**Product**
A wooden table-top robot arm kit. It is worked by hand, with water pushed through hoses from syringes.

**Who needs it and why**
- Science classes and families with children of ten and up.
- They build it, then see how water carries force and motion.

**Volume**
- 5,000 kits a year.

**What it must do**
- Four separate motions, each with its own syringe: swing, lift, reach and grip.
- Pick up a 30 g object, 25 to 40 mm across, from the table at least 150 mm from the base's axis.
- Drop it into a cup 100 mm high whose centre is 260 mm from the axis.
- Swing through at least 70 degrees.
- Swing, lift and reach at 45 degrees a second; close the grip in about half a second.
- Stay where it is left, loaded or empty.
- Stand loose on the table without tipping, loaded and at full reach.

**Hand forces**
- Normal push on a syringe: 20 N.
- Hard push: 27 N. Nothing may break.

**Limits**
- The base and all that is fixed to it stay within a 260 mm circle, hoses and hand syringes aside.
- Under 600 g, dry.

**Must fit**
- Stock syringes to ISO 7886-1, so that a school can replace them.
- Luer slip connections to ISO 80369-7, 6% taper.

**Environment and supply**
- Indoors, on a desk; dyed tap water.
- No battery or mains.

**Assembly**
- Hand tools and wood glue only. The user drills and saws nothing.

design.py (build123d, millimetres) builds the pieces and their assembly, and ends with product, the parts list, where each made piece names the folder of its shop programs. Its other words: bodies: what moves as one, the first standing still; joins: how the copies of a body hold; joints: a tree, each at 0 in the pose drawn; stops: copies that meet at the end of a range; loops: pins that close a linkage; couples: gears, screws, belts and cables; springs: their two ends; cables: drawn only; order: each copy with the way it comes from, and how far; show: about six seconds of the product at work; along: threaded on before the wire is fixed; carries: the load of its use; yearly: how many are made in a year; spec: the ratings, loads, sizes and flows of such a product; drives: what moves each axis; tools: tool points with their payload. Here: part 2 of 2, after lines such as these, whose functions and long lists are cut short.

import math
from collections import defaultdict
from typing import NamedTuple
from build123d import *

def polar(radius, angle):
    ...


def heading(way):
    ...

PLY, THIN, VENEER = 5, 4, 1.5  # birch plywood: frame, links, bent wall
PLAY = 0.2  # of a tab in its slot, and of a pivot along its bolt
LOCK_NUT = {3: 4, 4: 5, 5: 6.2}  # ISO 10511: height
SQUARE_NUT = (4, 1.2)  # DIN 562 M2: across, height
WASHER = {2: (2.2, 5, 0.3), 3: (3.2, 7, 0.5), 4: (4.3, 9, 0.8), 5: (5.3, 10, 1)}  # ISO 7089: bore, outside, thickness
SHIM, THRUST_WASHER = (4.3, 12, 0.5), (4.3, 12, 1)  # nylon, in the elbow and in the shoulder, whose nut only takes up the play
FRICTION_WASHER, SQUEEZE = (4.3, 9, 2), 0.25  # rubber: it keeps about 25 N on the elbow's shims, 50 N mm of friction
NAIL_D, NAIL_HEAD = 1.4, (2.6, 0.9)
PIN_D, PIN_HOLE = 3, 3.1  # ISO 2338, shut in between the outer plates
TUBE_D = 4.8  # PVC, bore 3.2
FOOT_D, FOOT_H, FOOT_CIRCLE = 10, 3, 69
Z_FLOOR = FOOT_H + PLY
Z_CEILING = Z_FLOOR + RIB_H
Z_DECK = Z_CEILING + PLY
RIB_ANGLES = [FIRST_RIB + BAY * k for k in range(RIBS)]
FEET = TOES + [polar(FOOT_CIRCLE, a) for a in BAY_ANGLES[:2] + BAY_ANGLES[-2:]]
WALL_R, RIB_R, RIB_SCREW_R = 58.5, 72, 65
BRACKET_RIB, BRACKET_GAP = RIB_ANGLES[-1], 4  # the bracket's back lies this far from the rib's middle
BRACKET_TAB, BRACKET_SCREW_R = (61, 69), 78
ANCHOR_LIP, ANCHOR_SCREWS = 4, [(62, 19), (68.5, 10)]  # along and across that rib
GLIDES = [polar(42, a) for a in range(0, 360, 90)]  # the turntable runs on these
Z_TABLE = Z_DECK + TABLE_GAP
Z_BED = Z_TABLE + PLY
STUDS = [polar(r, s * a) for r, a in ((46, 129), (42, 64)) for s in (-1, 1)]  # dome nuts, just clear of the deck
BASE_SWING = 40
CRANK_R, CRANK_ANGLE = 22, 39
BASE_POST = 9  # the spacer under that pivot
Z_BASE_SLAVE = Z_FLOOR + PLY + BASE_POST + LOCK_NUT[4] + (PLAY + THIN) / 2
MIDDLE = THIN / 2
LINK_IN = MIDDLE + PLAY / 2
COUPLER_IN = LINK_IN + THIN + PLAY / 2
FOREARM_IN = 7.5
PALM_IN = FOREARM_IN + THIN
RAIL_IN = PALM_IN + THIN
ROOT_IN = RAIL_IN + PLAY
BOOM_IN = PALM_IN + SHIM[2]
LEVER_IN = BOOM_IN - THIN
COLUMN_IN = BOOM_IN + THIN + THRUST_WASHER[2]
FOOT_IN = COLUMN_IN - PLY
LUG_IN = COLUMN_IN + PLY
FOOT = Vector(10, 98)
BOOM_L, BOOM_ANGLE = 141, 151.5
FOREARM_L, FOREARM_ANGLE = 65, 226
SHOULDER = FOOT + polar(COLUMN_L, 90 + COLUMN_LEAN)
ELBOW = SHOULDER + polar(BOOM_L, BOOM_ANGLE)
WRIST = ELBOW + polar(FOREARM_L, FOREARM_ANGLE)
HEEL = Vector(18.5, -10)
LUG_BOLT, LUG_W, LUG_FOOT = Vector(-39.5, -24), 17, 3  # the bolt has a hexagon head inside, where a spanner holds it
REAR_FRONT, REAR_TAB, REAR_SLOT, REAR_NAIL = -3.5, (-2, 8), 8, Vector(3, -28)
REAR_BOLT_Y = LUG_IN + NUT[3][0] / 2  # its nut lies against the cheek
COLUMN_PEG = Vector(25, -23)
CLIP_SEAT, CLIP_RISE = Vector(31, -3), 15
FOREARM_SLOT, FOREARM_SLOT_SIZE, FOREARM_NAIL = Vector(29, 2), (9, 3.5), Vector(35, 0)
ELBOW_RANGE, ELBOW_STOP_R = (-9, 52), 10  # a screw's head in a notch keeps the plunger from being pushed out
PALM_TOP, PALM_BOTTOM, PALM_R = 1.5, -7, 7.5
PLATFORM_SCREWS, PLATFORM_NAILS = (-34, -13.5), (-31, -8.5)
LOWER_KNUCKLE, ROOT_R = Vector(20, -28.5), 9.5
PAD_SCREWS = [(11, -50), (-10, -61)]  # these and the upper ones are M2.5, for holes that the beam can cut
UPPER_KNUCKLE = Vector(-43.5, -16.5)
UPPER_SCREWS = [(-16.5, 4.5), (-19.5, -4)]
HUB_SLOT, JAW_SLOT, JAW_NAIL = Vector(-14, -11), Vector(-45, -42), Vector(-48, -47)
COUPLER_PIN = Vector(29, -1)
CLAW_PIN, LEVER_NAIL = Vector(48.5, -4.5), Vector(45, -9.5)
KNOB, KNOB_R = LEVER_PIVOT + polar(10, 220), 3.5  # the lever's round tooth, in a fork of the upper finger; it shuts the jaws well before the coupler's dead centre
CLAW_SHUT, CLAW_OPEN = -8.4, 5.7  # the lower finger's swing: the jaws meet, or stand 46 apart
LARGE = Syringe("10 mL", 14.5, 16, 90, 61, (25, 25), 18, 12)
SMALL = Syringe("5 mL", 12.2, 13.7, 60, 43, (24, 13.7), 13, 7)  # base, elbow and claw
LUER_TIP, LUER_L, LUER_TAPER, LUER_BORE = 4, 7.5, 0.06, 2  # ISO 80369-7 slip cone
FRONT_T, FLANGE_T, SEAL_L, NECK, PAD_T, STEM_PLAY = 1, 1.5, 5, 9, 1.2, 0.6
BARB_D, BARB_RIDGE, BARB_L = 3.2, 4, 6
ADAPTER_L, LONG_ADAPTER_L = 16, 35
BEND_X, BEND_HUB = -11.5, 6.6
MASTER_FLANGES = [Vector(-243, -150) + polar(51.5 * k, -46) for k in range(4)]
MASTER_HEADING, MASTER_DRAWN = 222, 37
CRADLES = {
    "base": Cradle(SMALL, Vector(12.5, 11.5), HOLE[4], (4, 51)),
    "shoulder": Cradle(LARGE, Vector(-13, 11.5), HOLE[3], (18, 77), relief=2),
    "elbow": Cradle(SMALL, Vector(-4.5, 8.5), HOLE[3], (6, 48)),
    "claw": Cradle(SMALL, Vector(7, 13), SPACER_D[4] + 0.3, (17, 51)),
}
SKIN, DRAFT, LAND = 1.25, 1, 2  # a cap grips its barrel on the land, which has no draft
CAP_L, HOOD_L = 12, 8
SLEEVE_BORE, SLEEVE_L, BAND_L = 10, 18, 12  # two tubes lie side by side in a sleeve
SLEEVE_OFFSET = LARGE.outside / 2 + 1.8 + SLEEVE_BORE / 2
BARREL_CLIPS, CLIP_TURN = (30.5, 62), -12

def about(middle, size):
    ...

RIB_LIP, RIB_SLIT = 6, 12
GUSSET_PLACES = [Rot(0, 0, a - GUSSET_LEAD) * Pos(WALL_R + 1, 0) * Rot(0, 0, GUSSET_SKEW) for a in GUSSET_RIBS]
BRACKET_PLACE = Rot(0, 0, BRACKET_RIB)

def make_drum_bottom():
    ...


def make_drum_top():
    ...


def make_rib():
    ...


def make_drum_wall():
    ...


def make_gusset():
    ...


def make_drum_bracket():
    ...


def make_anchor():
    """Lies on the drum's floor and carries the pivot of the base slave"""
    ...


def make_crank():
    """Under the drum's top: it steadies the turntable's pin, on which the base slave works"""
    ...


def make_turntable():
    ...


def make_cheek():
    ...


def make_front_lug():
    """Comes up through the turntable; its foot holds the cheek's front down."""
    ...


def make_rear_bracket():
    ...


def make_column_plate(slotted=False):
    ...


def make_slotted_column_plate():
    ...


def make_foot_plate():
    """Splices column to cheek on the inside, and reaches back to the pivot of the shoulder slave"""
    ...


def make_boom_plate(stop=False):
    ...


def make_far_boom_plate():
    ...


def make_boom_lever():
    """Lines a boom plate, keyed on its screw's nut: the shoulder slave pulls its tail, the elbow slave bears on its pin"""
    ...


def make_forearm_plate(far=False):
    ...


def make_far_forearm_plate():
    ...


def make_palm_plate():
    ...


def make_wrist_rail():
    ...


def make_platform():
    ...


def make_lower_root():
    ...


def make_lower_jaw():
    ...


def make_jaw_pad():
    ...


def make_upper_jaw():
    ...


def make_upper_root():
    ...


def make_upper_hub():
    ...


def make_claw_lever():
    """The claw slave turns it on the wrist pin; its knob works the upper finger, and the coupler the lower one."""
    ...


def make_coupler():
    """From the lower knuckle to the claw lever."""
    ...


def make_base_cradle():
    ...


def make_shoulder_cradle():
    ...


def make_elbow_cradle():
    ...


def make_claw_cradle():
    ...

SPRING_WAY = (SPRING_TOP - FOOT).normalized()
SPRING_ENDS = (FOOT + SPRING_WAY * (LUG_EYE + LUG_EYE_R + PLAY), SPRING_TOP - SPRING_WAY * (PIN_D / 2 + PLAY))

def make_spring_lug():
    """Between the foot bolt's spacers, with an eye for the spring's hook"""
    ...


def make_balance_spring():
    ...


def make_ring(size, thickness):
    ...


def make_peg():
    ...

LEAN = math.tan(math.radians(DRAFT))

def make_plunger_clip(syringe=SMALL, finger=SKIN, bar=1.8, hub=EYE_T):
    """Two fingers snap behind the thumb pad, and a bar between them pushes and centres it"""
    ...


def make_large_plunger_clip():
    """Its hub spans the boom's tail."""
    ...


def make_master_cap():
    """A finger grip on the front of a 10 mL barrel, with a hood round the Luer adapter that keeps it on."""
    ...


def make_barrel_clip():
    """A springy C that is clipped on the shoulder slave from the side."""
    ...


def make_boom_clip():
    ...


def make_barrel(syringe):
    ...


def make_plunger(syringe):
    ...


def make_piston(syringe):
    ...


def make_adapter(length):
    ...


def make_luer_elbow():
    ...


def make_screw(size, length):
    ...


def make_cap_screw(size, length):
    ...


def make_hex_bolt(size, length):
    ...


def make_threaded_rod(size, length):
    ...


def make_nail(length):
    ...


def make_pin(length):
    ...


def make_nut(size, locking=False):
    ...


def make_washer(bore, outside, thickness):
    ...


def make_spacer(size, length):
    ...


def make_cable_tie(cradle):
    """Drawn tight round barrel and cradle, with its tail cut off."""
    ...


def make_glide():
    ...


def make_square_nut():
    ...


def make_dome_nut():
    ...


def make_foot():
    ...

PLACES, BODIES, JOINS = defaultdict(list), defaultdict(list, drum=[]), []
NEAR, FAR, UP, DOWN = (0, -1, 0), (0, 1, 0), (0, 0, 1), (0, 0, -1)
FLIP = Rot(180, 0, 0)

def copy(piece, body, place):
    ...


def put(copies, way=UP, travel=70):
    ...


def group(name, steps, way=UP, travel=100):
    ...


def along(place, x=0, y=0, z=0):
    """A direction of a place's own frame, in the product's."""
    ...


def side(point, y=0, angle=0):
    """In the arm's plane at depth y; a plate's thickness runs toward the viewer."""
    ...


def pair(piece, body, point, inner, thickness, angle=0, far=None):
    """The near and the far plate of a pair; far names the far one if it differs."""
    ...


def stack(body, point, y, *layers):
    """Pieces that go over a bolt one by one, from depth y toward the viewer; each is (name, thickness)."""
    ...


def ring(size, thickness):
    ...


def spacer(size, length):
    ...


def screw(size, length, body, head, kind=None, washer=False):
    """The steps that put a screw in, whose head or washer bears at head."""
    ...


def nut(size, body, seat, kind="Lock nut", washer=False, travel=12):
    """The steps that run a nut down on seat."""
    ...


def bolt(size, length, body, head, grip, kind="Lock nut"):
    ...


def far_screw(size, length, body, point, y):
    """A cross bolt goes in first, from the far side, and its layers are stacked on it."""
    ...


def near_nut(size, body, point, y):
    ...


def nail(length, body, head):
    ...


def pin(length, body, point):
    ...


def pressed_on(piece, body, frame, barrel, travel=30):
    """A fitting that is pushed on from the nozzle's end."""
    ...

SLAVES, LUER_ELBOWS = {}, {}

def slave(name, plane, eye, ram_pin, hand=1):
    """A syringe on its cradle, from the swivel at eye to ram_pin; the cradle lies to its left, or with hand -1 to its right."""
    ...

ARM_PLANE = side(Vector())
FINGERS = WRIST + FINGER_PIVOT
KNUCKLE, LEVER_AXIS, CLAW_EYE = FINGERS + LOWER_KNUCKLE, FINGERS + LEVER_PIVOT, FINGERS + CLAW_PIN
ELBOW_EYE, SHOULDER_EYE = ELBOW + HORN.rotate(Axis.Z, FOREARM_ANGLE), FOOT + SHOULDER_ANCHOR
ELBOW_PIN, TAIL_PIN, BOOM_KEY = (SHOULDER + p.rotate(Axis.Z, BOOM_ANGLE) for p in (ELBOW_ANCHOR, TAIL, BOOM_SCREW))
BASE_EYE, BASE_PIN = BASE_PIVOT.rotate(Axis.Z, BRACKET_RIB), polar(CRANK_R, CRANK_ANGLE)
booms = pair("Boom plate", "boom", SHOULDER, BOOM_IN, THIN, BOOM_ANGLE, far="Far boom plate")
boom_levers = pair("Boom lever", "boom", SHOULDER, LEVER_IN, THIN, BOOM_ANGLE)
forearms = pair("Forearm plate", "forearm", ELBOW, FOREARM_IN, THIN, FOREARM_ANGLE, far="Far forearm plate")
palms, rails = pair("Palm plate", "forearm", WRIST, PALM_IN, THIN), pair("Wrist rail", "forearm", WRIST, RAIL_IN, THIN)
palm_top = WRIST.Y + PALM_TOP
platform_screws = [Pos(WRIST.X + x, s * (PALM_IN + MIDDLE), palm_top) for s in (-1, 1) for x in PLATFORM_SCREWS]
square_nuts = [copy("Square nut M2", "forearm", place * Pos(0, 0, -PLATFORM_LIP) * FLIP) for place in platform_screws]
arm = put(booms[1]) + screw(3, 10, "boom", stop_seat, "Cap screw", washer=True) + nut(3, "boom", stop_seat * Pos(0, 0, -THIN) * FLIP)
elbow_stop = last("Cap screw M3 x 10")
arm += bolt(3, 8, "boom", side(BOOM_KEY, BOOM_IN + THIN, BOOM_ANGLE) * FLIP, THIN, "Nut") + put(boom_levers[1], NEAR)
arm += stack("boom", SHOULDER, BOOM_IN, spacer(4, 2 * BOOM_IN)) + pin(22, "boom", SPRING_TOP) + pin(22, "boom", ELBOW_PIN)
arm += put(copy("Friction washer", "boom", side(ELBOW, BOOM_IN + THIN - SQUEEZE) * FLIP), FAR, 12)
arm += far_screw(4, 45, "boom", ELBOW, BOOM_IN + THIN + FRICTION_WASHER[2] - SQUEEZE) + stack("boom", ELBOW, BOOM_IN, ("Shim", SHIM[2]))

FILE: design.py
steps = put(rails[1]) + far_screw(4, 50, "forearm", WRIST, RAIL_IN + THIN) + put(palms[1], NEAR) + put(square_nuts[2:], NEAR, 10)
steps += put(forearms[1], NEAR) + pin(30, "forearm", LEVER_AXIS)
steps += nail(4, "forearm", side(ELBOW + FOREARM_NAIL.rotate(Axis.Z, FOREARM_ANGLE), FOREARM_IN))
steps += bolt(3, 20, "forearm", side(ELBOW_EYE, PALM_IN) * FLIP, THIN) + stack("forearm", ELBOW_EYE, FOREARM_IN - LOCK_NUT[3], ("Washer M3", WASHER[3][2]))
arm += group("far forearm", steps, NEAR, 60) + far_screw(4, 45, "lower finger", FINGERS, ROOT_IN)
arm += stack("forearm", ELBOW, FOREARM_IN, spacer(4, 2 * FOREARM_IN)) + stack("forearm", WRIST, FOREARM_IN, spacer(4, 2 * FOREARM_IN))

# Fingers: a push on the claw lever swings the lower one shut by the coupler, and the upper one by the knob
steps = put(copy("Upper hub", "upper finger", side(FINGERS, LINK_IN + THIN)))
steps += put(upper_jaw := copy("Upper jaw", "upper finger", side(FINGERS, LINK_IN)), NEAR)
steps += put(copy("Upper root", "upper finger", side(FINGERS, LINK_IN - THIN)), NEAR) + nail(4, "upper finger", side(FINGERS + JAW_NAIL, LINK_IN - THIN))
steps += bolt(3, 20, "upper finger", side(FINGERS + UPPER_KNUCKLE, LINK_IN - 2 * THIN), 3 * THIN)
for point in UPPER_SCREWS:
    steps += bolt(2.5, 16, "upper finger", side(FINGERS + point, LINK_IN - 2 * THIN), 3 * THIN, "Nut")
arm += stack("upper finger", FINGERS, PALM_IN - PLAY, ring(4, PLY)) + group("upper finger", steps, NEAR, 60)
claw_levers = pair("Claw lever", "claw lever", FINGERS, LINK_IN, THIN)
arm += put(claw_levers[1], NEAR) + screw(3, 30, "claw lever", side(FINGERS + COUPLER_PIN, LINK_IN + THIN) * FLIP, washer=True)
arm += stack("claw lever", FINGERS + COUPLER_PIN, MIDDLE, ring(3, THIN))
steps, mount = slave("claw", ARM_PLANE, ELBOW, CLAW_EYE, hand=-1)
arm += group("claw slave", steps + mount, NEAR, 60) + put(claw_levers[0], NEAR)
arm += bolt(3, 20, "claw lever", side(CLAW_EYE, -LINK_IN - THIN), 2 * (LINK_IN + THIN))
arm += nail(4, "claw lever", Pos(FINGERS.X + LEVER_NAIL.X, -LINK_IN - MIDDLE, FINGERS.Y + LEVER_NAIL.Y) * FLIP)
steps = put(lower_jaw := copy("Lower jaw", "lower finger", side(FINGERS, MIDDLE)))
pads = pair("Jaw pad", "lower finger", FINGERS, MIDDLE, THIN)
steps += put(pads[0], NEAR) + put(pads[1], FAR)
for point in PAD_SCREWS:
    steps += bolt(2.5, 16, "lower finger", side(FINGERS + point, -MIDDLE - THIN), 3 * THIN, "Nut")
steps += far_screw(4, 30, "lower finger", KNUCKLE, MIDDLE) + stack("lower finger", KNUCKLE, -MIDDLE, ring(4, THIN))
arm += group("lower jaw", steps, NEAR, 60) + put(copy("Coupler", "coupler", side(KNUCKLE, -COUPLER_IN)), NEAR)
boss = COUPLER_IN + THIN + PLAY / 2
arm += stack("claw lever", FINGERS + COUPLER_PIN, -boss, ring(3, THIN)) + near_nut(3, "claw lever", FINGERS + COUPLER_PIN, boss + THIN)
arm += stack("lower finger", KNUCKLE, PLY - ROOT_IN, ring(4, PLY)) + stack("lower finger", FINGERS, -MIDDLE, spacer(4, 9))

steps, mount = slave("elbow", ARM_PLANE, ELBOW_EYE, ELBOW_PIN)
LUER_ELBOWS["elbow"] = SLAVES["elbow"].frame * Rot(230, 0, 0)
steps += pressed_on("Luer elbow", "elbow barrel", LUER_ELBOWS["elbow"], SLAVES["elbow"].barrel)
arm += stack("boom", ELBOW_PIN, LEVER_IN, spacer(3, 6)) + group("elbow slave", steps + mount, NEAR, 60) + stack("boom", ELBOW_PIN, -MIDDLE, spacer(3, 6))
arm += nut(3, "forearm", side(ELBOW_EYE, -MIDDLE - PLAY))

# The near plates close the arm
arm += put(forearms[0], NEAR) + put(palms[0], NEAR) + put(square_nuts[:2], NEAR, 10) + put(rails[0], NEAR) + near_nut(4, "forearm", WRIST, RAIL_IN + THIN)
arm += put(copy("Lower root", "lower finger", side(FINGERS, -ROOT_IN, heading(LOWER_KNUCKLE))), NEAR)
arm += near_nut(4, "lower finger", FINGERS, ROOT_IN + THIN) + near_nut(4, "lower finger", KNUCKLE, ROOT_IN + THIN)
steps = put(copy("Platform", "forearm", Pos(WRIST.X, 0, palm_top)))
for x in PLATFORM_NAILS:
    steps += nail(8, "forearm", side(WRIST + (x, PALM_TOP + MIDDLE), -RAIL_IN - THIN))
arm += group("platform", steps, (-1, 0, 0), 50)
for place in platform_screws:
    arm += screw(2, 8, "forearm", place * Pos(0, 0, THIN), washer=True)
BOOM_CLIP = side(SHOULDER, 0, BOOM_ANGLE) * Pos(CLIP_SEAT - (0, CLIP_RISE))
arm += put(copy("Boom clip", "boom", BOOM_CLIP), NEAR) + put(boom_levers[0], NEAR) + stack("boom", ELBOW, -PALM_IN, ("Shim", SHIM[2]))
arm += group("near boom", put(booms[0]) + bolt(3, 8, "boom", side(BOOM_KEY, -BOOM_IN - THIN, BOOM_ANGLE), THIN, "Nut"), NEAR, 30)
arm += near_nut(4, "boom", ELBOW, BOOM_IN + THIN)

# Turret: the turntable and the far side of the column
turret = put(turntable := copy("Turntable", "turret", Pos(0, 0, Z_TABLE)))
for point in STUDS:
    turret += bolt(3, 8, "turret", Pos(point) * Pos(0, 0, Z_BED), PLY, "Dome nut")
glides = [copy("Glide", "turret", Pos(point) * Pos(0, 0, Z_DECK)) for point in GLIDES]
JOINS += [[glide, turntable, "glue"] for glide in glides]  # self-adhesive
turret += put(glides, DOWN, 10) + bolt(5, 35, "turret", Pos(0, 0, Z_BED), PLY, "Nut")
crank_pin = lambda z: Pos(BASE_PIN) * Pos(0, 0, z)
steps = put(base_stop := copy("Threaded rod M3 x 45", "turret", crank_pin(Z_BED + LOCK_NUT[3] + 1))) + nut(3, "turret", crank_pin(Z_BED))
turret += group("crank pin", steps, UP, 50) + nut(3, "turret", crank_pin(Z_TABLE) * FLIP, travel=40)
cheeks, lugs = pair("Cheek", "turret", FOOT, COLUMN_IN, PLY), pair("Front lug", "turret", FOOT, LUG_IN, PLY)
columns = pair("Column plate", "turret", FOOT, COLUMN_IN, PLY, far="Slotted column plate")
foot_plates, brackets = pair("Foot plate", "turret", FOOT, FOOT_IN, PLY), pair("Rear bracket", "turret", FOOT, LUG_IN, PLY)


def column_side(k):
    """Cheek, lug, column plate and rear bracket of the near (0) or the far (1) side."""
    s = 2 * k - 1
    outward = lambda point, y: side(FOOT + point, s * y) * (FLIP if k else Rot())
    lifted = lambda name, height: [{"put": [name], "path": [(0, 0, height), (0, s * 30, 0)]}]
    steps = lifted(cheeks[k], THIN + PLAY) + put(lugs[k], DOWN, 40)
    steps += screw(4, 20, "turret", outward(LUG_BOLT, COLUMN_IN) * FLIP, "Hex bolt") + nut(4, "turret", outward(LUG_BOLT, LUG_IN + PLY), washer=True)
    steps += put(columns[k], (0, s, 0), 30) + (put(foot_plates[k], NEAR) if k else [])
    peg = copy("Peg", "turret", outward(COLUMN_PEG, FOOT_IN))
    JOINS.extend([[peg, cheeks[k], "glue"], [peg, foot_plates[k], "glue"]])
    steps += put(peg, (0, s, 0), 15) + lifted(brackets[k], REAR_SLOT) + nail(8, "turret", outward(REAR_NAIL, LUG_IN + PLY))
    tie = Pos(FOOT.X + HEEL.X, s * REAR_BOLT_Y, 0)
    return steps + put(copy("Nut M3", "turret", tie * Pos(0, 0, Z_BED + RIB_LIP)), (0, s, 0), 10) + screw(3, 16, "turret", tie * Pos(0, 0, Z_TABLE) * FLIP)


COLUMN_BOLTS = [(4, 65, FOOT + HEEL, LUG_IN + PLY), (4, 55, FOOT, LUG_IN), (4, 55, SHOULDER, LUG_IN), (3, 40, SHOULDER_EYE, COLUMN_IN)]
turret += column_side(1)
for size, length, point, y in COLUMN_BOLTS:
    turret += far_screw(size, length, "turret", point, y)
turret += stack("turret", FOOT + HEEL, FOOT_IN, spacer(4, 2 * FOOT_IN)) + stack("turret", FOOT, FOOT_IN, spacer(4, FOOT_IN - MIDDLE))
turret += put(copy("Spring lug", "turret", side(FOOT, MIDDLE, heading(SPRING_WAY))), NEAR) + stack("turret", FOOT, -MIDDLE, spacer(4, FOOT_IN - MIDDLE))
turret += stack("turret", SHOULDER, COLUMN_IN, ("Thrust washer", THRUST_WASHER[2])) + group("arm", arm, NEAR, 70)
turret += stack("turret", SHOULDER, -BOOM_IN - THIN, ("Thrust washer", THRUST_WASHER[2]))
spring = copy("Balance spring", "turret", side(SPRING_ENDS[0], 0, heading(SPRING_WAY)) * Rot(0, 90, 0))
turret += put(spring, (1, 0, 0), 70)

# The shoulder slave goes on its bolt leaning back, and is swung up into the boom's tail
steps, mount = slave("shoulder", ARM_PLANE, SHOULDER_EYE, TAIL_PIN)
shoulder = SLAVES["shoulder"]
CLIP_FRAMES = [shoulder.frame * Pos(x, 0, 0) * Rot(CLIP_TURN, 0, 0) for x in BARREL_CLIPS]
for frame in CLIP_FRAMES:
    JOINS.append([clip := copy("Barrel clip", "shoulder barrel", frame), shoulder.barrel, "clamp"])
    steps += put(clip, along(frame, z=1), 20)
steps += pressed_on("Master cap", "shoulder barrel", shoulder.frame, shoulder.barrel) + pressed_on("Luer adapter", "shoulder barrel", shoulder.frame, shoulder.barrel)
EYE_SPACER = spacer(3, 9.5)
turret += stack("turret", SHOULDER_EYE, FOOT_IN, EYE_SPACER) + group("shoulder slave", steps + mount, NEAR, 70)
turret[-1]["turn"] = {"at": side(SHOULDER_EYE).position, "axis": FAR, "angle": 15}
turret += stack("turret", SHOULDER_EYE, EYE_SPACER[1] - FOOT_IN, EYE_SPACER) + bolt(3, 30, "boom", side(TAIL_PIN, -BOOM_IN), 2 * BOOM_IN)
turret += put(foot_plates[0], NEAR) + column_side(0)
for size, length, point, y in COLUMN_BOLTS:
    turret += near_nut(size, "turret", point, y)

# Drum: wall and ribs are screwed under its top
order = put(copy("Drum top", "drum", Pos(0, 0, Z_CEILING))) + put(copy("Drum wall", "drum", Pos(0, 0, Z_FLOOR)), DOWN, 10)


def rib_screw(angle, face):
    """Each nut goes into its pocket just before its screw; face is the outer face of the top or the floor."""
    place = Rot(0, 0, angle) * Pos(RIB_SCREW_R, 0, 0) * face
    nut_seat = place * Pos(0, 0, -PLY - RIB_LIP) * FLIP * Rot(0, 0, 90)
    return put(copy("Nut M3", "drum", nut_seat), polar(1, angle + 90), 10) + screw(3, 16, "drum", place)


for a in RIB_ANGLES:
    order += put(copy("Rib", "drum", Rot(0, 0, a) * Pos(0, PLY / 2, Z_FLOOR) * Rot(90, 0, 0)), polar(1, a), 30) + rib_screw(a, Pos(0, 0, Z_DECK))

# The turret stands on it, and crank and base slave go in from below while the drum is open
order += group("turret", turret)
washer_z = Z_CEILING - PLAY - WASHER[5][2]
order += put(copy("Nylon washer M5", "turret", Pos(0, 0, washer_z)), DOWN, 40)
order += put(copy("Crank", "turret", Pos(0, 0, washer_z - THIN) * Rot(0, 0, CRANK_ANGLE)), DOWN, 40)
order += nut(5, "turret", Pos(0, 0, washer_z - THIN) * FLIP, washer=True, travel=40)
steps, mount = slave("base", Pos(0, 0, Z_BASE_SLAVE), BASE_EYE, BASE_PIN)
LUER_ELBOWS["base"] = SLAVES["base"].frame * Rot(145, 0, 0)
steps += pressed_on("Luer elbow", "base barrel", LUER_ELBOWS["base"], SLAVES["base"].barrel)
post = lambda z: Pos(BASE_EYE) * Pos(0, 0, z)
anchor = put(copy("Anchor", "drum", BRACKET_PLACE * Pos(0, 0, Z_FLOOR))) + screw(4, 30, "drum", post(Z_FLOOR) * FLIP)
anchor += put(copy(spacer(4, BASE_POST)[0], "drum", post(Z_FLOOR + PLY))) + nut(4, "drum", post(Z_FLOOR + PLY + BASE_POST), travel=20)
anchor += group("base slave", steps + mount, UP, 30) + nut(4, "drum", post(Z_BASE_SLAVE + MIDDLE + PLAY / 2))
bracket_face = BRACKET_PLACE * Pos(BRACKET_SCREW_R, -BRACKET_GAP, Z_FLOOR + PLY / 2) * Rot(90, 0, 0)
order += group("anchor", anchor, DOWN, 40) + nut(3, "turret", crank_pin(Z_BASE_SLAVE - MIDDLE) * FLIP, travel=30)

# The floor shuts it
steps = put(bottom := copy("Drum bottom", "drum", Pos(0, 0, FOOT_H)))
steps += put([copy("Gusset", "drum", place * Pos(0, THIN / 2, Z_FLOOR) * Rot(90, 0, 0)) for place in GUSSET_PLACES])
steps += put(copy("Drum bracket", "drum", BRACKET_PLACE * Pos(0, -BRACKET_GAP, Z_FLOOR) * Rot(90, 0, 0)))
order += group("floor", steps, DOWN, 40)
for a in RIB_ANGLES:
    order += rib_screw(a, Pos(0, 0, FOOT_H) * FLIP)
for x, y in ANCHOR_SCREWS:
    place = BRACKET_PLACE * Pos(x, y, FOOT_H) * FLIP
    order += put(copy("Nut M3", "drum", place * Pos(0, 0, -2 * PLY) * FLIP), (1, 0, 0), 40) + screw(3, 16, "drum", place)
order += put(copy("Square nut M2", "drum", bracket_face * Pos(0, 0, -ANCHOR_LIP) * FLIP), UP, 6) + screw(2, 12, "drum", bracket_face * Pos(0, 0, THIN), washer=True)
feet = [copy("Foot", "drum", Pos(point) * Pos(0, 0, FOOT_H)) for point in FEET]
JOINS += [[foot, bottom, "glue"] for foot in feet]  # self-adhesive
order += put(feet, DOWN, 10)

CIRCUITS = ("claw", "shoulder", "base", "elbow")
master_tilt = math.degrees(math.atan2((LARGE.flange[0] - LARGE.outside) / 2 - SKIN + LEAN * HOOD_L, LARGE.length - FLANGE_T + HOOD_L))
MASTER_FRAMES, masters = {}, []
for name, flange in zip(CIRCUITS, MASTER_FLANGES):
    frame = Location(flange + (0, 0, LARGE.flange[0] / 2), MASTER_HEADING) * Rot(0, -master_tilt, 0) * Pos(FLANGE_T - LARGE.length, 0, 0)
    MASTER_FRAMES[name], ram = frame, frame * Pos(MASTER_DRAWN, 0, 0)
    unit = [copy("Barrel 10 mL", "drum", frame), copy("Master plunger 10 mL", f"{name} master", ram), copy("Piston 10 mL", f"{name} master", ram)]
    order += put(unit) + pressed_on("Master cap", "drum", frame, unit[0], 35) + pressed_on("Long Luer adapter", "drum", frame, unit[0], 15)
    masters.append(unit[0])


# ---- Tubes. There are no wires: each circuit is a master, a tube and a slave, full of dyed water.
# It is filled and bled on the bench, before its slave is tied on and its tube is pressed into the clips
def free(body, *points):
    """Points that a tube sweeps through."""
    return [(body, Vector(p), None) for p in points]


def held(body, frame, way, *points):
    """Points of a frame at which a fitting gives the tube its way."""
    return [(body, (frame * Pos(Vector(p))).position, along(frame, *way)) for p in points]


def tube(*stations, d=TUBE_D):
    through = []
    for k, (body, point, way) in enumerate(stations):
        if way is None:
            way = (stations[k + 1][1] - point).normalized() + (point - stations[k - 1][1]).normalized()
        through.append([body, point, way.normalized()])
    return {"d": d, "finish": BLUE, "through": through}


def piston_face(body, frame, drawn, way):
    return held(body, frame, (way, 0), (FRONT_T + drawn, 0))


def water(barrel, plunger, frame, syringe, drawn):
    """The water in a barrel, from its front to the piston."""
    return tube(*held(barrel, frame, (1, 0), (FRONT_T, 0)), *piston_face(plunger, frame, drawn, 1), d=syringe.bore - 0.4)


def up_the_column(lane, clips=CLIP_FRAMES):
    return [s for frame in clips for s in held("shoulder barrel", frame, (1, 0), *[(x, lane, SLEEVE_OFFSET) for x in about(0, SLEEVE_L)])]


def over_the_boom(lane):
    return held("boom", BOOM_CLIP, (1, 0), *[(x, lane) for x in about(0, SLEEVE_L)])


def onto_nozzle(name, start, end):
    return held(f"{name} barrel", SLAVES[name].frame, (1, 0), (-start, 0), (-end, 0))


def onto_elbow(name):
    return held(f"{name} barrel", LUER_ELBOWS[name], (0, -1), (BEND_X, BEND_HUB / 2 + BARB_L), (BEND_X, BEND_HUB / 2))


BLUE = "#0f86e8 plastic"
LANE, LIES = TUBE_D / 2 + 0.05, TUBE_D / 2
ROUTES = {
    "claw": [
        *free("drum", (-123, -41, 9), (-101, -32, 6), (-80, -37, 3), (-61, -55, LIES), (-36, -75, LIES), (0, -89, 4), (29, -95, 9), (48, -87, 18), (57, -66, 38)),
        *free("turret", (57, -30, 78)), *up_the_column(LANE),
        *free("turret", (32, -19, 176)), *free("boom", (29, -19, 202), (17, -13, 219), (1, -5, 230)), *over_the_boom(-LANE),
        *free("boom", (-44, 0, 251)), *free("claw barrel", (-96, 0, 281)),
        *onto_nozzle("claw", LUER_L, 1)],
    "shoulder": [
        *free("drum", (-85, -81, 8), (-54, -79, 3), (-22, -91, LIES), (15, -96, LIES), (44, -83, LIES), (66, -62, LIES), (82, -41, 3),
              (93, -23, 7), (98, -10, 31)),
        *free("turret", (88, -3, 44)), *onto_nozzle("shoulder", ADAPTER_L + BARB_L, ADAPTER_L)],
    "base": [
        *free("drum", (-48, -118, 8), (-13, -105, 3), (22, -100, LIES), (49, -86, LIES), (71, -64, LIES), (93, -36, LIES), (98, -17, 3),
              (114, 10, 12), (119, 6, 33), (111, -20, 41)), *onto_elbow("base")],
    "elbow": [
        *free("drum", (-12, -160, 9), (15, -143, 6), (46, -114, 8), (65, -83, 22), (69, -60, 44)),
        *free("turret", (73, -43, 68), (76, -25, 87), (70, -16, 104)), *free("shoulder barrel", (59, -17, 118)), *up_the_column(-LANE, CLIP_FRAMES[1:]),
        *free("turret", (37, -15, 174)), *free("boom", (34, -14, 202), (20, -8, 217), (2, -3, 225)), *over_the_boom(LANE),
        *free("boom", (-54, 2, 246), (-71, 4, 247), (-78, 6, 244)),
        *free("elbow barrel", (-96, 14, 222), (-113, 18, 213), (-126, 16, 218)), *onto_elbow("elbow")],
}


def circuit(name):
    """The tube, the thread of water from piston to piston, and the water in both barrels."""
    frame, ram, barrel = MASTER_FRAMES[name], SLAVES[name], f"{name} barrel"
    way = held("drum", frame, (-1, 0), (-LONG_ADAPTER_L, 0), (-LONG_ADAPTER_L - BARB_L, 0)) + ROUTES[name]
    nozzle = held(barrel, ram.frame, (1, 0), (BEND_X + BEND_HUB / 2 if name in LUER_ELBOWS else 0, 0))
    thread = piston_face(f"{name} master", frame, MASTER_DRAWN, -1) + way + nozzle + piston_face(f"{name} plunger", ram.frame, ram.drawn, 1)
    return [tube(*way), tube(*thread, d=LUER_BORE / 2), water("drum", f"{name} master", frame, LARGE, MASTER_DRAWN),
            water(barrel, f"{name} plunger", ram.frame, ram.syringe, ram.drawn)]


def placed(name, piece):
    return [place * piece for place in PLACES[name]]


if __name__ == "__main__":
    assembly = Compound(children=[
        *placed("Drum bottom", make_drum_bottom()),  # Drum bottom
        *placed("Drum top", make_drum_top()),  # Drum top
        *placed("Rib", make_rib()),  # Rib
        *placed("Drum wall", make_drum_wall()),  # Drum wall
        *placed("Gusset", make_gusset()),  # Gusset
        *placed("Drum bracket", make_drum_bracket()),  # Drum bracket
        *placed("Anchor", make_anchor()),  # Anchor
        *placed("Crank", make_crank()),  # Crank
        *placed("Turntable", make_turntable()),  # Turntable
        *placed("Cheek", make_cheek()),  # Cheek
        *placed("Front lug", make_front_lug()),  # Front lug
        *placed("Rear bracket", make_rear_bracket()),  # Rear bracket
        *placed("Column plate", make_column_plate()),  # Column plate
        *placed("Slotted column plate", make_slotted_column_plate()),  # Slotted column plate
        *placed("Foot plate", make_foot_plate()),  # Foot plate
        *placed("Boom plate", make_boom_plate()),  # Boom plate
        *placed("Far boom plate", make_far_boom_plate()),  # Far boom plate
        *placed("Boom lever", make_boom_lever()),  # Boom lever
        *placed("Forearm plate", make_forearm_plate()),  # Forearm plate
        *placed("Far forearm plate", make_far_forearm_plate()),  # Far forearm plate
        *placed("Palm plate", make_palm_plate()),  # Palm plate
        *placed("Wrist rail", make_wrist_rail()),  # Wrist rail
        *placed("Platform", make_platform()),  # Platform
        *placed("Lower root", make_lower_root()),  # Lower root
        *placed("Lower jaw", make_lower_jaw()),  # Lower jaw
        *placed("Jaw pad", make_jaw_pad()),  # Jaw pad
        *placed("Upper jaw", make_upper_jaw()),  # Upper jaw
        *placed("Upper root", make_upper_root()),  # Upper root
        *placed("Upper hub", make_upper_hub()),  # Upper hub
        *placed("Claw lever", make_claw_lever()),  # Claw lever
        *placed("Coupler", make_coupler()),  # Coupler
        *placed("Base cradle", make_base_cradle()),  # Base cradle
        *placed("Shoulder cradle", make_shoulder_cradle()),  # Shoulder cradle
        *placed("Elbow cradle", make_elbow_cradle()),  # Elbow cradle
        *placed("Claw cradle", make_claw_cradle()),  # Claw cradle
        *placed("Plunger clip", make_plunger_clip()),  # Plunger clip
        *placed("Large plunger clip", make_large_plunger_clip()),  # Large plunger clip
        *placed("Barrel clip", make_barrel_clip()),  # Barrel clip
        *placed("Boom clip", make_boom_clip()),  # Boom clip
        *placed("Master cap", make_master_cap()),  # Master cap
        *placed("Spring lug", make_spring_lug()),  # Spring lug
        *placed("Balance spring", make_balance_spring()),  # Balance spring
        *placed("Peg", make_peg()),  # Peg
        *placed("Ring M3 x 4", make_ring(3, THIN)),  # Ring M3 x 4
        *placed("Ring M4 x 4", make_ring(4, THIN)),  # Ring M4 x 4
        *placed("Ring M4 x 5", make_ring(4, PLY)),  # Ring M4 x 5
        *placed("Barrel 10 mL", make_barrel(LARGE)),  # Barrel 10 mL
        *placed("Barrel 5 mL", make_barrel(SMALL)),  # Barrel 5 mL
        *placed("Piston 10 mL", make_piston(LARGE)),  # Piston 10 mL
        *placed("Piston 5 mL", make_piston(SMALL)),  # Piston 5 mL
        *placed("Plunger 10 mL", make_plunger(LARGE)),  # Plunger 10 mL
        *placed("Master plunger 10 mL", make_plunger(LARGE)),  # Master plunger 10 mL
        *placed("Plunger 5 mL", make_plunger(SMALL)),  # Plunger 5 mL
        *placed("Luer adapter", make_adapter(ADAPTER_L)),  # Luer adapter
        *placed("Long Luer adapter", make_adapter(LONG_ADAPTER_L)),  # Long Luer adapter
        *placed("Luer elbow", make_luer_elbow()),  # Luer elbow
        *placed("Cable tie", make_cable_tie(CRADLES["claw"])),  # Cable tie
        *placed("Long cable tie", make_cable_tie(CRADLES["shoulder"])),  # Long cable tie
        *placed("Glide", make_glide()),  # Glide
        *placed("Foot", make_foot()),  # Foot
        *placed("Spacer M3 x 6", make_spacer(3, 6)),  # Spacer M3 x 6
        *placed("Spacer M3 x 9.5", make_spacer(3, 9.5)),  # Spacer M3 x 9.5
        *placed("Spacer M4 x 9", make_spacer(4, 9)),  # Spacer M4 x 9
        *placed("Spacer M4 x 10", make_spacer(4, 10)),  # Spacer M4 x 10
        *placed("Spacer M4 x 15", make_spacer(4, 15)),  # Spacer M4 x 15
        *placed("Spacer M4 x 24", make_spacer(4, 24)),  # Spacer M4 x 24
        *placed("Shim", make_washer(*SHIM)),  # Shim
        *placed("Thrust washer", make_washer(*THRUST_WASHER)),  # Thrust washer
        *placed("Friction washer", make_washer(*FRICTION_WASHER)),  # Friction washer
        *placed("Nylon washer M5", make_washer(*WASHER[5])),  # Nylon washer M5
        *placed("Washer M2", make_washer(*WASHER[2])),  # Washer M2
        *placed("Washer M3", make_washer(*WASHER[3])),  # Washer M3
        *placed("Washer M4", make_washer(*WASHER[4])),  # Washer M4
        *placed("Washer M5", make_washer(*WASHER[5])),  # Washer M5
        *placed("Dome nut M3", make_dome_nut()),  # Dome nut M3
        *placed("Square nut M2", make_square_nut()),  # Square nut M2
        *placed("Lock nut M3", make_nut(3, locking=True)),  # Lock nut M3
        *placed("Lock nut M4", make_nut(4, locking=True)),  # Lock nut M4
        *placed("Lock nut M5", make_nut(5, locking=True)),  # Lock nut M5
        *placed("Nut M2.5", make_nut(2.5)),  # Nut M2.5
        *placed("Nut M3", make_nut(3)),  # Nut M3

        *placed("Nut M5", make_nut(5)),  # Nut M5
        *placed("Screw M2 x 8", make_screw(2, 8)),  # Screw M2 x 8
        *placed("Screw M2 x 12", make_screw(2, 12)),  # Screw M2 x 12
        *placed("Screw M2.5 x 16", make_screw(2.5, 16)),  # Screw M2.5 x 16
        *placed("Screw M3 x 8", make_screw(3, 8)),  # Screw M3 x 8
        *placed("Screw M3 x 16", make_screw(3, 16)),  # Screw M3 x 16
        *placed("Screw M3 x 20", make_screw(3, 20)),  # Screw M3 x 20
        *placed("Screw M3 x 30", make_screw(3, 30)),  # Screw M3 x 30
        *placed("Screw M4 x 30", make_screw(4, 30)),  # Screw M4 x 30
        *placed("Screw M4 x 45", make_screw(4, 45)),  # Screw M4 x 45
        *placed("Screw M5 x 35", make_screw(5, 35)),  # Screw M5 x 35
        *placed("Cap screw M3 x 10", make_cap_screw(3, 10)),  # Cap screw M3 x 10
        *placed("Cap screw M3 x 40", make_cap_screw(3, 40)),  # Cap screw M3 x 40
        *placed("Cap screw M4 x 50", make_cap_screw(4, 50)),  # Cap screw M4 x 50
        *placed("Cap screw M4 x 55", make_cap_screw(4, 55)),  # Cap screw M4 x 55
        *placed("Cap screw M4 x 65", make_cap_screw(4, 65)),  # Cap screw M4 x 65
        *placed("Hex bolt M4 x 20", make_hex_bolt(4, 20)),  # Hex bolt M4 x 20
        *placed("Threaded rod M3 x 45", make_threaded_rod(3, 45)),  # Threaded rod M3 x 45
        *placed("Pin 22", make_pin(22)),  # Pin 22
        *placed("Pin 30", make_pin(30)),  # Pin 30
        *placed("Nail 4", make_nail(4)),  # Nail 4
        *placed("Nail 8", make_nail(8)),  # Nail 8
    ])


def described(name):
    """What a piece is made of, or what it is bought as."""
    kind, _, size = name.rpartition(" M")
    standard = {"Screw": "ISO7045", "Cap screw": "ISO4762", "Hex bolt": "ISO4017", "Threaded rod": "ROD", "Nut": "ISO4032", "Lock nut": "ISO10511",
                "Dome nut": "DIN1587", "Washer": "ISO7089", "Nylon washer": "NYLON"}
    if kind in standard:
        return {"bought": f"{standard[kind]} M{size.replace(' ', '')}", "finish": "white plastic" if kind == "Nylon washer" else "zinc steel"}
    if kind == "Spacer":
        return {"bought": f"nylon spacer, unthreaded, for M{size}", "material": "PA6", "finish": "#5a3a22 plastic"}
    kind, _, size = name.partition(" ")
    if kind == "Pin":
        return {"bought": f"ISO2338 {PIN_D}x{size}"}
    if kind == "Nail":
        return {"bought": f"round-head nail {NAIL_D} x {size}", "material": "mild steel S235", "finish": "zinc steel"}
    if name.endswith(" mL"):
        finish = {"Barrel": "#0a64dc clear plastic", "Plunger": BLUE, "Master": "#f1f1f1 plastic", "Piston": "black rubber"}
        return {"bought": f"Luer syringe {name.split()[-2]} mL, as hydraulic cylinder", "material": "rubber" if kind == "Piston" else "PP", "finish": finish[kind]}
    if name in BOUGHT:
        return BOUGHT[name]
    folder = name.lower().replace(" x ", "_").replace(" ", "_")
    if name in MOULDED:
        return {"folder": folder, "material": "PP", "finish": MILKY, "flexible": name == "Barrel clip"}
    material, finish = NOT_PLYWOOD.get(name, ("plywood", "birch plywood"))
    return {"folder": folder, "material": material, "finish": finish}


NOT_PLYWOOD = {"Peg": ("beech", "beech"), "Balance spring": ("stainless steel 304", "stainless steel")}
MILKY = "#e4e9f0 plastic"
MOULDED = ("Plunger clip", "Large plunger clip", "Barrel clip", "Boom clip", "Master cap")
BOUGHT = {
    "Luer adapter": {"bought": "Luer to 3.2 mm barb adapter", "material": "PP", "finish": MILKY},
    "Long Luer adapter": {"bought": "Luer to 3.2 mm barb adapter, long", "material": "PP", "finish": MILKY},
    "Luer elbow": {"bought": "Luer to 3.2 mm barb elbow", "material": "PP", "finish": MILKY},
    "Cable tie": {"bought": "cable tie 2.5 x 80", "material": "PA6", "finish": MILKY},
    "Long cable tie": {"bought": "cable tie 2.5 x 100", "material": "PA6", "finish": MILKY},
    "Glide": {"bought": "self-adhesive furniture glide 15 x 6.5, a PTFE face on a hard pad", "grams": 1.5, "finish": "white plastic"},
    "Shim": {"bought": "nylon shim washer 4.3 x 12 x 0.5", "material": "PA6", "finish": "white plastic"},
    "Thrust washer": {"bought": "nylon washer 4.3 x 12 x 1", "material": "PA6", "finish": "white plastic"},
    "Friction washer": {"bought": "rubber washer 4.3 x 9 x 2", "material": "rubber EPDM", "finish": "black rubber"},
    "Square nut M2": {"bought": "DIN 562 square nut M2", "material": "mild steel S235", "finish": "zinc steel",
                      "threads": [{"male": False, "d": 2, "pitch": 0.4, "from": [0, 0, 0], "to": [0, 0, SQUARE_NUT[1]]}]},
    "Foot": {"bought": "FOOT 10x3", "finish": "clear"},
}


def in_plane(point):
    return [point.X, 0, point.Y]


def hinge(name, on, moves, at, axis=NEAR, **more):
    return {"name": name, "type": "hinge", "on": on, "moves": moves, "at": at, "axis": axis, **more}


def slide(name, on, moves, frame, syringe, drawn, **more):
    return {"name": name, "type": "slide", "on": on, "moves": moves, "at": frame.position, "axis": along(frame, x=1), "range": [-drawn, syringe.stroke - drawn], **more}


# Working and peak pressure, N/mm2. The atmosphere bounds a slave that pulls, and a thumb's 20 to 27 N one that pushes
SUCTION, PUSH = (0.08, 0.095), (0.11, 0.15)


def drive(joint, pressures, lever, speed):
    """The torque in the weaker or the loaded direction, less the seal's drag; lever is the slave's travel for a radian where the load is greatest."""
    ram = SLAVES[joint]
    rated, peak = (round((p * ram.syringe.area - SEAL_DRAG) * lever / 1000, 2) for p in pressures)
    return {"joint": joint, "by": [ram.barrel, ram.plunger], "rated": rated, "peak": peak, "speed": speed}


SEAL_DRAG, PAYLOAD = 2, 0.03  # N, kg
MOUTHS = {"shoulder": shoulder.frame * Pos(0.5 - ADAPTER_L - BARB_L, 0), "claw": SLAVES["claw"].frame * Pos(0.5 - LUER_L, 0),
          **{name: frame * Pos(BEND_X, BEND_HUB / 2 + BARB_L - 0.5) for name, frame in LUER_ELBOWS.items()}}

product = {
    "name": "Wooden hydraulic syringe robot arm",
    "yearly": 5000,
    "pieces": {name: described(name) for name in PLACES},
    "bodies": dict(BODIES),
    "joins": JOINS,
    "joints": [
        hinge("base", "drum", "turret", (0, 0, Z_DECK), UP, range=[-BASE_SWING, BASE_SWING]),
        hinge("shoulder", "turret", "boom", in_plane(SHOULDER), FAR, range=[-40, 20]),  # from the claw on the table to the piston home; with the elbow open it goes 12 lower
        hinge("elbow", "boom", "forearm", in_plane(ELBOW), FAR, range=ELBOW_RANGE, holds_by=["Shim-1", forearms[1]]),
        hinge("claw", "forearm", "lower finger", in_plane(FINGERS), NEAR, range=[CLAW_SHUT, CLAW_OPEN]),  # from the jaws together to the piston home
        hinge("upper finger", "forearm", "upper finger", in_plane(FINGERS)),
        hinge("claw lever", "forearm", "claw lever", in_plane(LEVER_AXIS)),
        hinge("knuckle", "lower finger", "coupler", in_plane(KNUCKLE)),
        hinge("base swivel", "drum", "base barrel", BASE_EYE + (0, 0, Z_BASE_SLAVE), UP),
        hinge("shoulder swivel", "turret", "shoulder barrel", in_plane(SHOULDER_EYE)),
        hinge("elbow swivel", "forearm", "elbow barrel", in_plane(ELBOW_EYE)),
        hinge("claw swivel", "forearm", "claw barrel", in_plane(ELBOW)),
        *[slide(f"{name} ram", f"{name} barrel", f"{name} plunger", ram.frame, ram.syringe, ram.drawn) for name, ram in SLAVES.items()],
        *[slide(f"{name} master", "drum", f"{name} master", MASTER_FRAMES[name], LARGE, MASTER_DRAWN) for name in CIRCUITS],
    ],
    "stops": [
        *[{"joint": "base", "at": at, "between": [base_stop, "Drum top-1"]} for at in (-BASE_SWING, BASE_SWING)],
        *[{"joint": "elbow", "at": at, "between": [elbow_stop, forearms[1]]} for at in ELBOW_RANGE],
        {"joint": "claw", "at": CLAW_SHUT, "between": [lower_jaw, upper_jaw]},
    ],
    "springs": [{"copy": spring, "from": ["turret", in_plane(SPRING_ENDS[0])], "to": ["boom", in_plane(SPRING_ENDS[1])]}],
    "loops": [
        {"between": ["base plunger", "turret"], "at": BASE_PIN + (0, 0, Z_BASE_SLAVE), "axis": UP},
        {"between": ["shoulder plunger", "boom"], "at": in_plane(TAIL_PIN), "axis": NEAR},
        {"between": ["elbow plunger", "boom"], "at": in_plane(ELBOW_PIN), "axis": NEAR},
        {"between": ["claw plunger", "claw lever"], "at": in_plane(CLAW_EYE), "axis": NEAR},
        {"between": ["coupler", "claw lever"], "at": side(FINGERS + COUPLER_PIN, -COUPLER_IN).position, "axis": NEAR},
        {"between": ["upper finger", "claw lever"], "type": "slot", "at": side(FINGERS + KNOB, LINK_IN + MIDDLE).position, "axis": NEAR, "along": in_plane(KNOB.normalized())},
    ],
    "couples": [{"follows": f"{name} master", "drive": f"{name} ram", "ratio": -ram.syringe.area / LARGE.area, "cable": True} for name, ram in SLAVES.items()],
    "drives": [
        drive("base", SUCTION, lever=16, speed=45),
        drive("shoulder", SUCTION, lever=28, speed=45),
        drive("elbow", PUSH, lever=29, speed=45),
        drive("claw", PUSH, lever=68, speed=30),
    ],
    "tools": [{"on": lower_jaw, "at": in_plane(FINGERS + (-22, -52)), "payload_kg": PAYLOAD}],
    "carries": [{"on": [lower_jaw], "newtons": round(PAYLOAD * 9.81, 1)}],
    # No supply rails, boards or sensors: the supply is a thumb on a 10 mL master, 110 kPa for 20 N.
    # Masters from left to right: claw (5 mL slave along the forearm), shoulder (10 mL, behind the column),
    # base (5 mL, in the drum), elbow (5 mL, under the boom); one PVC tube 3.2 x 4.8 to each, pushed on a barb or on the nozzle.
    "cables": [run for name in CIRCUITS for run in circuit(name)],
    "order": order,
    "show": [
        {"move": {"base": -35, "claw": CLAW_OPEN}, "seconds": 0.8},
        {"move": {"shoulder": -38, "elbow": 5}, "seconds": 0.9},
        {"move": {"claw": CLAW_SHUT}, "seconds": 0.5},
        {"move": {"shoulder": 8, "elbow": 42}, "seconds": 1.1},
        {"move": {"base": 15}, "seconds": 1.2},
        {"move": {"shoulder": -30, "elbow": 10}, "seconds": 0.9},
        {"move": {"claw": CLAW_OPEN}, "seconds": 0.5},
        {"move": {"base": 0, "shoulder": 0, "elbow": 0, "claw": 0}, "seconds": 0.7},
    ],
    "spec": {
        "grams": 500,
        "flows": [{"of": "water", "bar": 1.5, "bore": 1.5, "in": MOUTHS[name].position, "out": (ram.frame * Pos(FRONT_T + 1, 0)).position}
                  for name, ram in SLAVES.items()],
        "loads": [{"in": name, "bar": 1.5} for name in (*masters, *[ram.barrel for ram in SLAVES.values()])],
    },
}
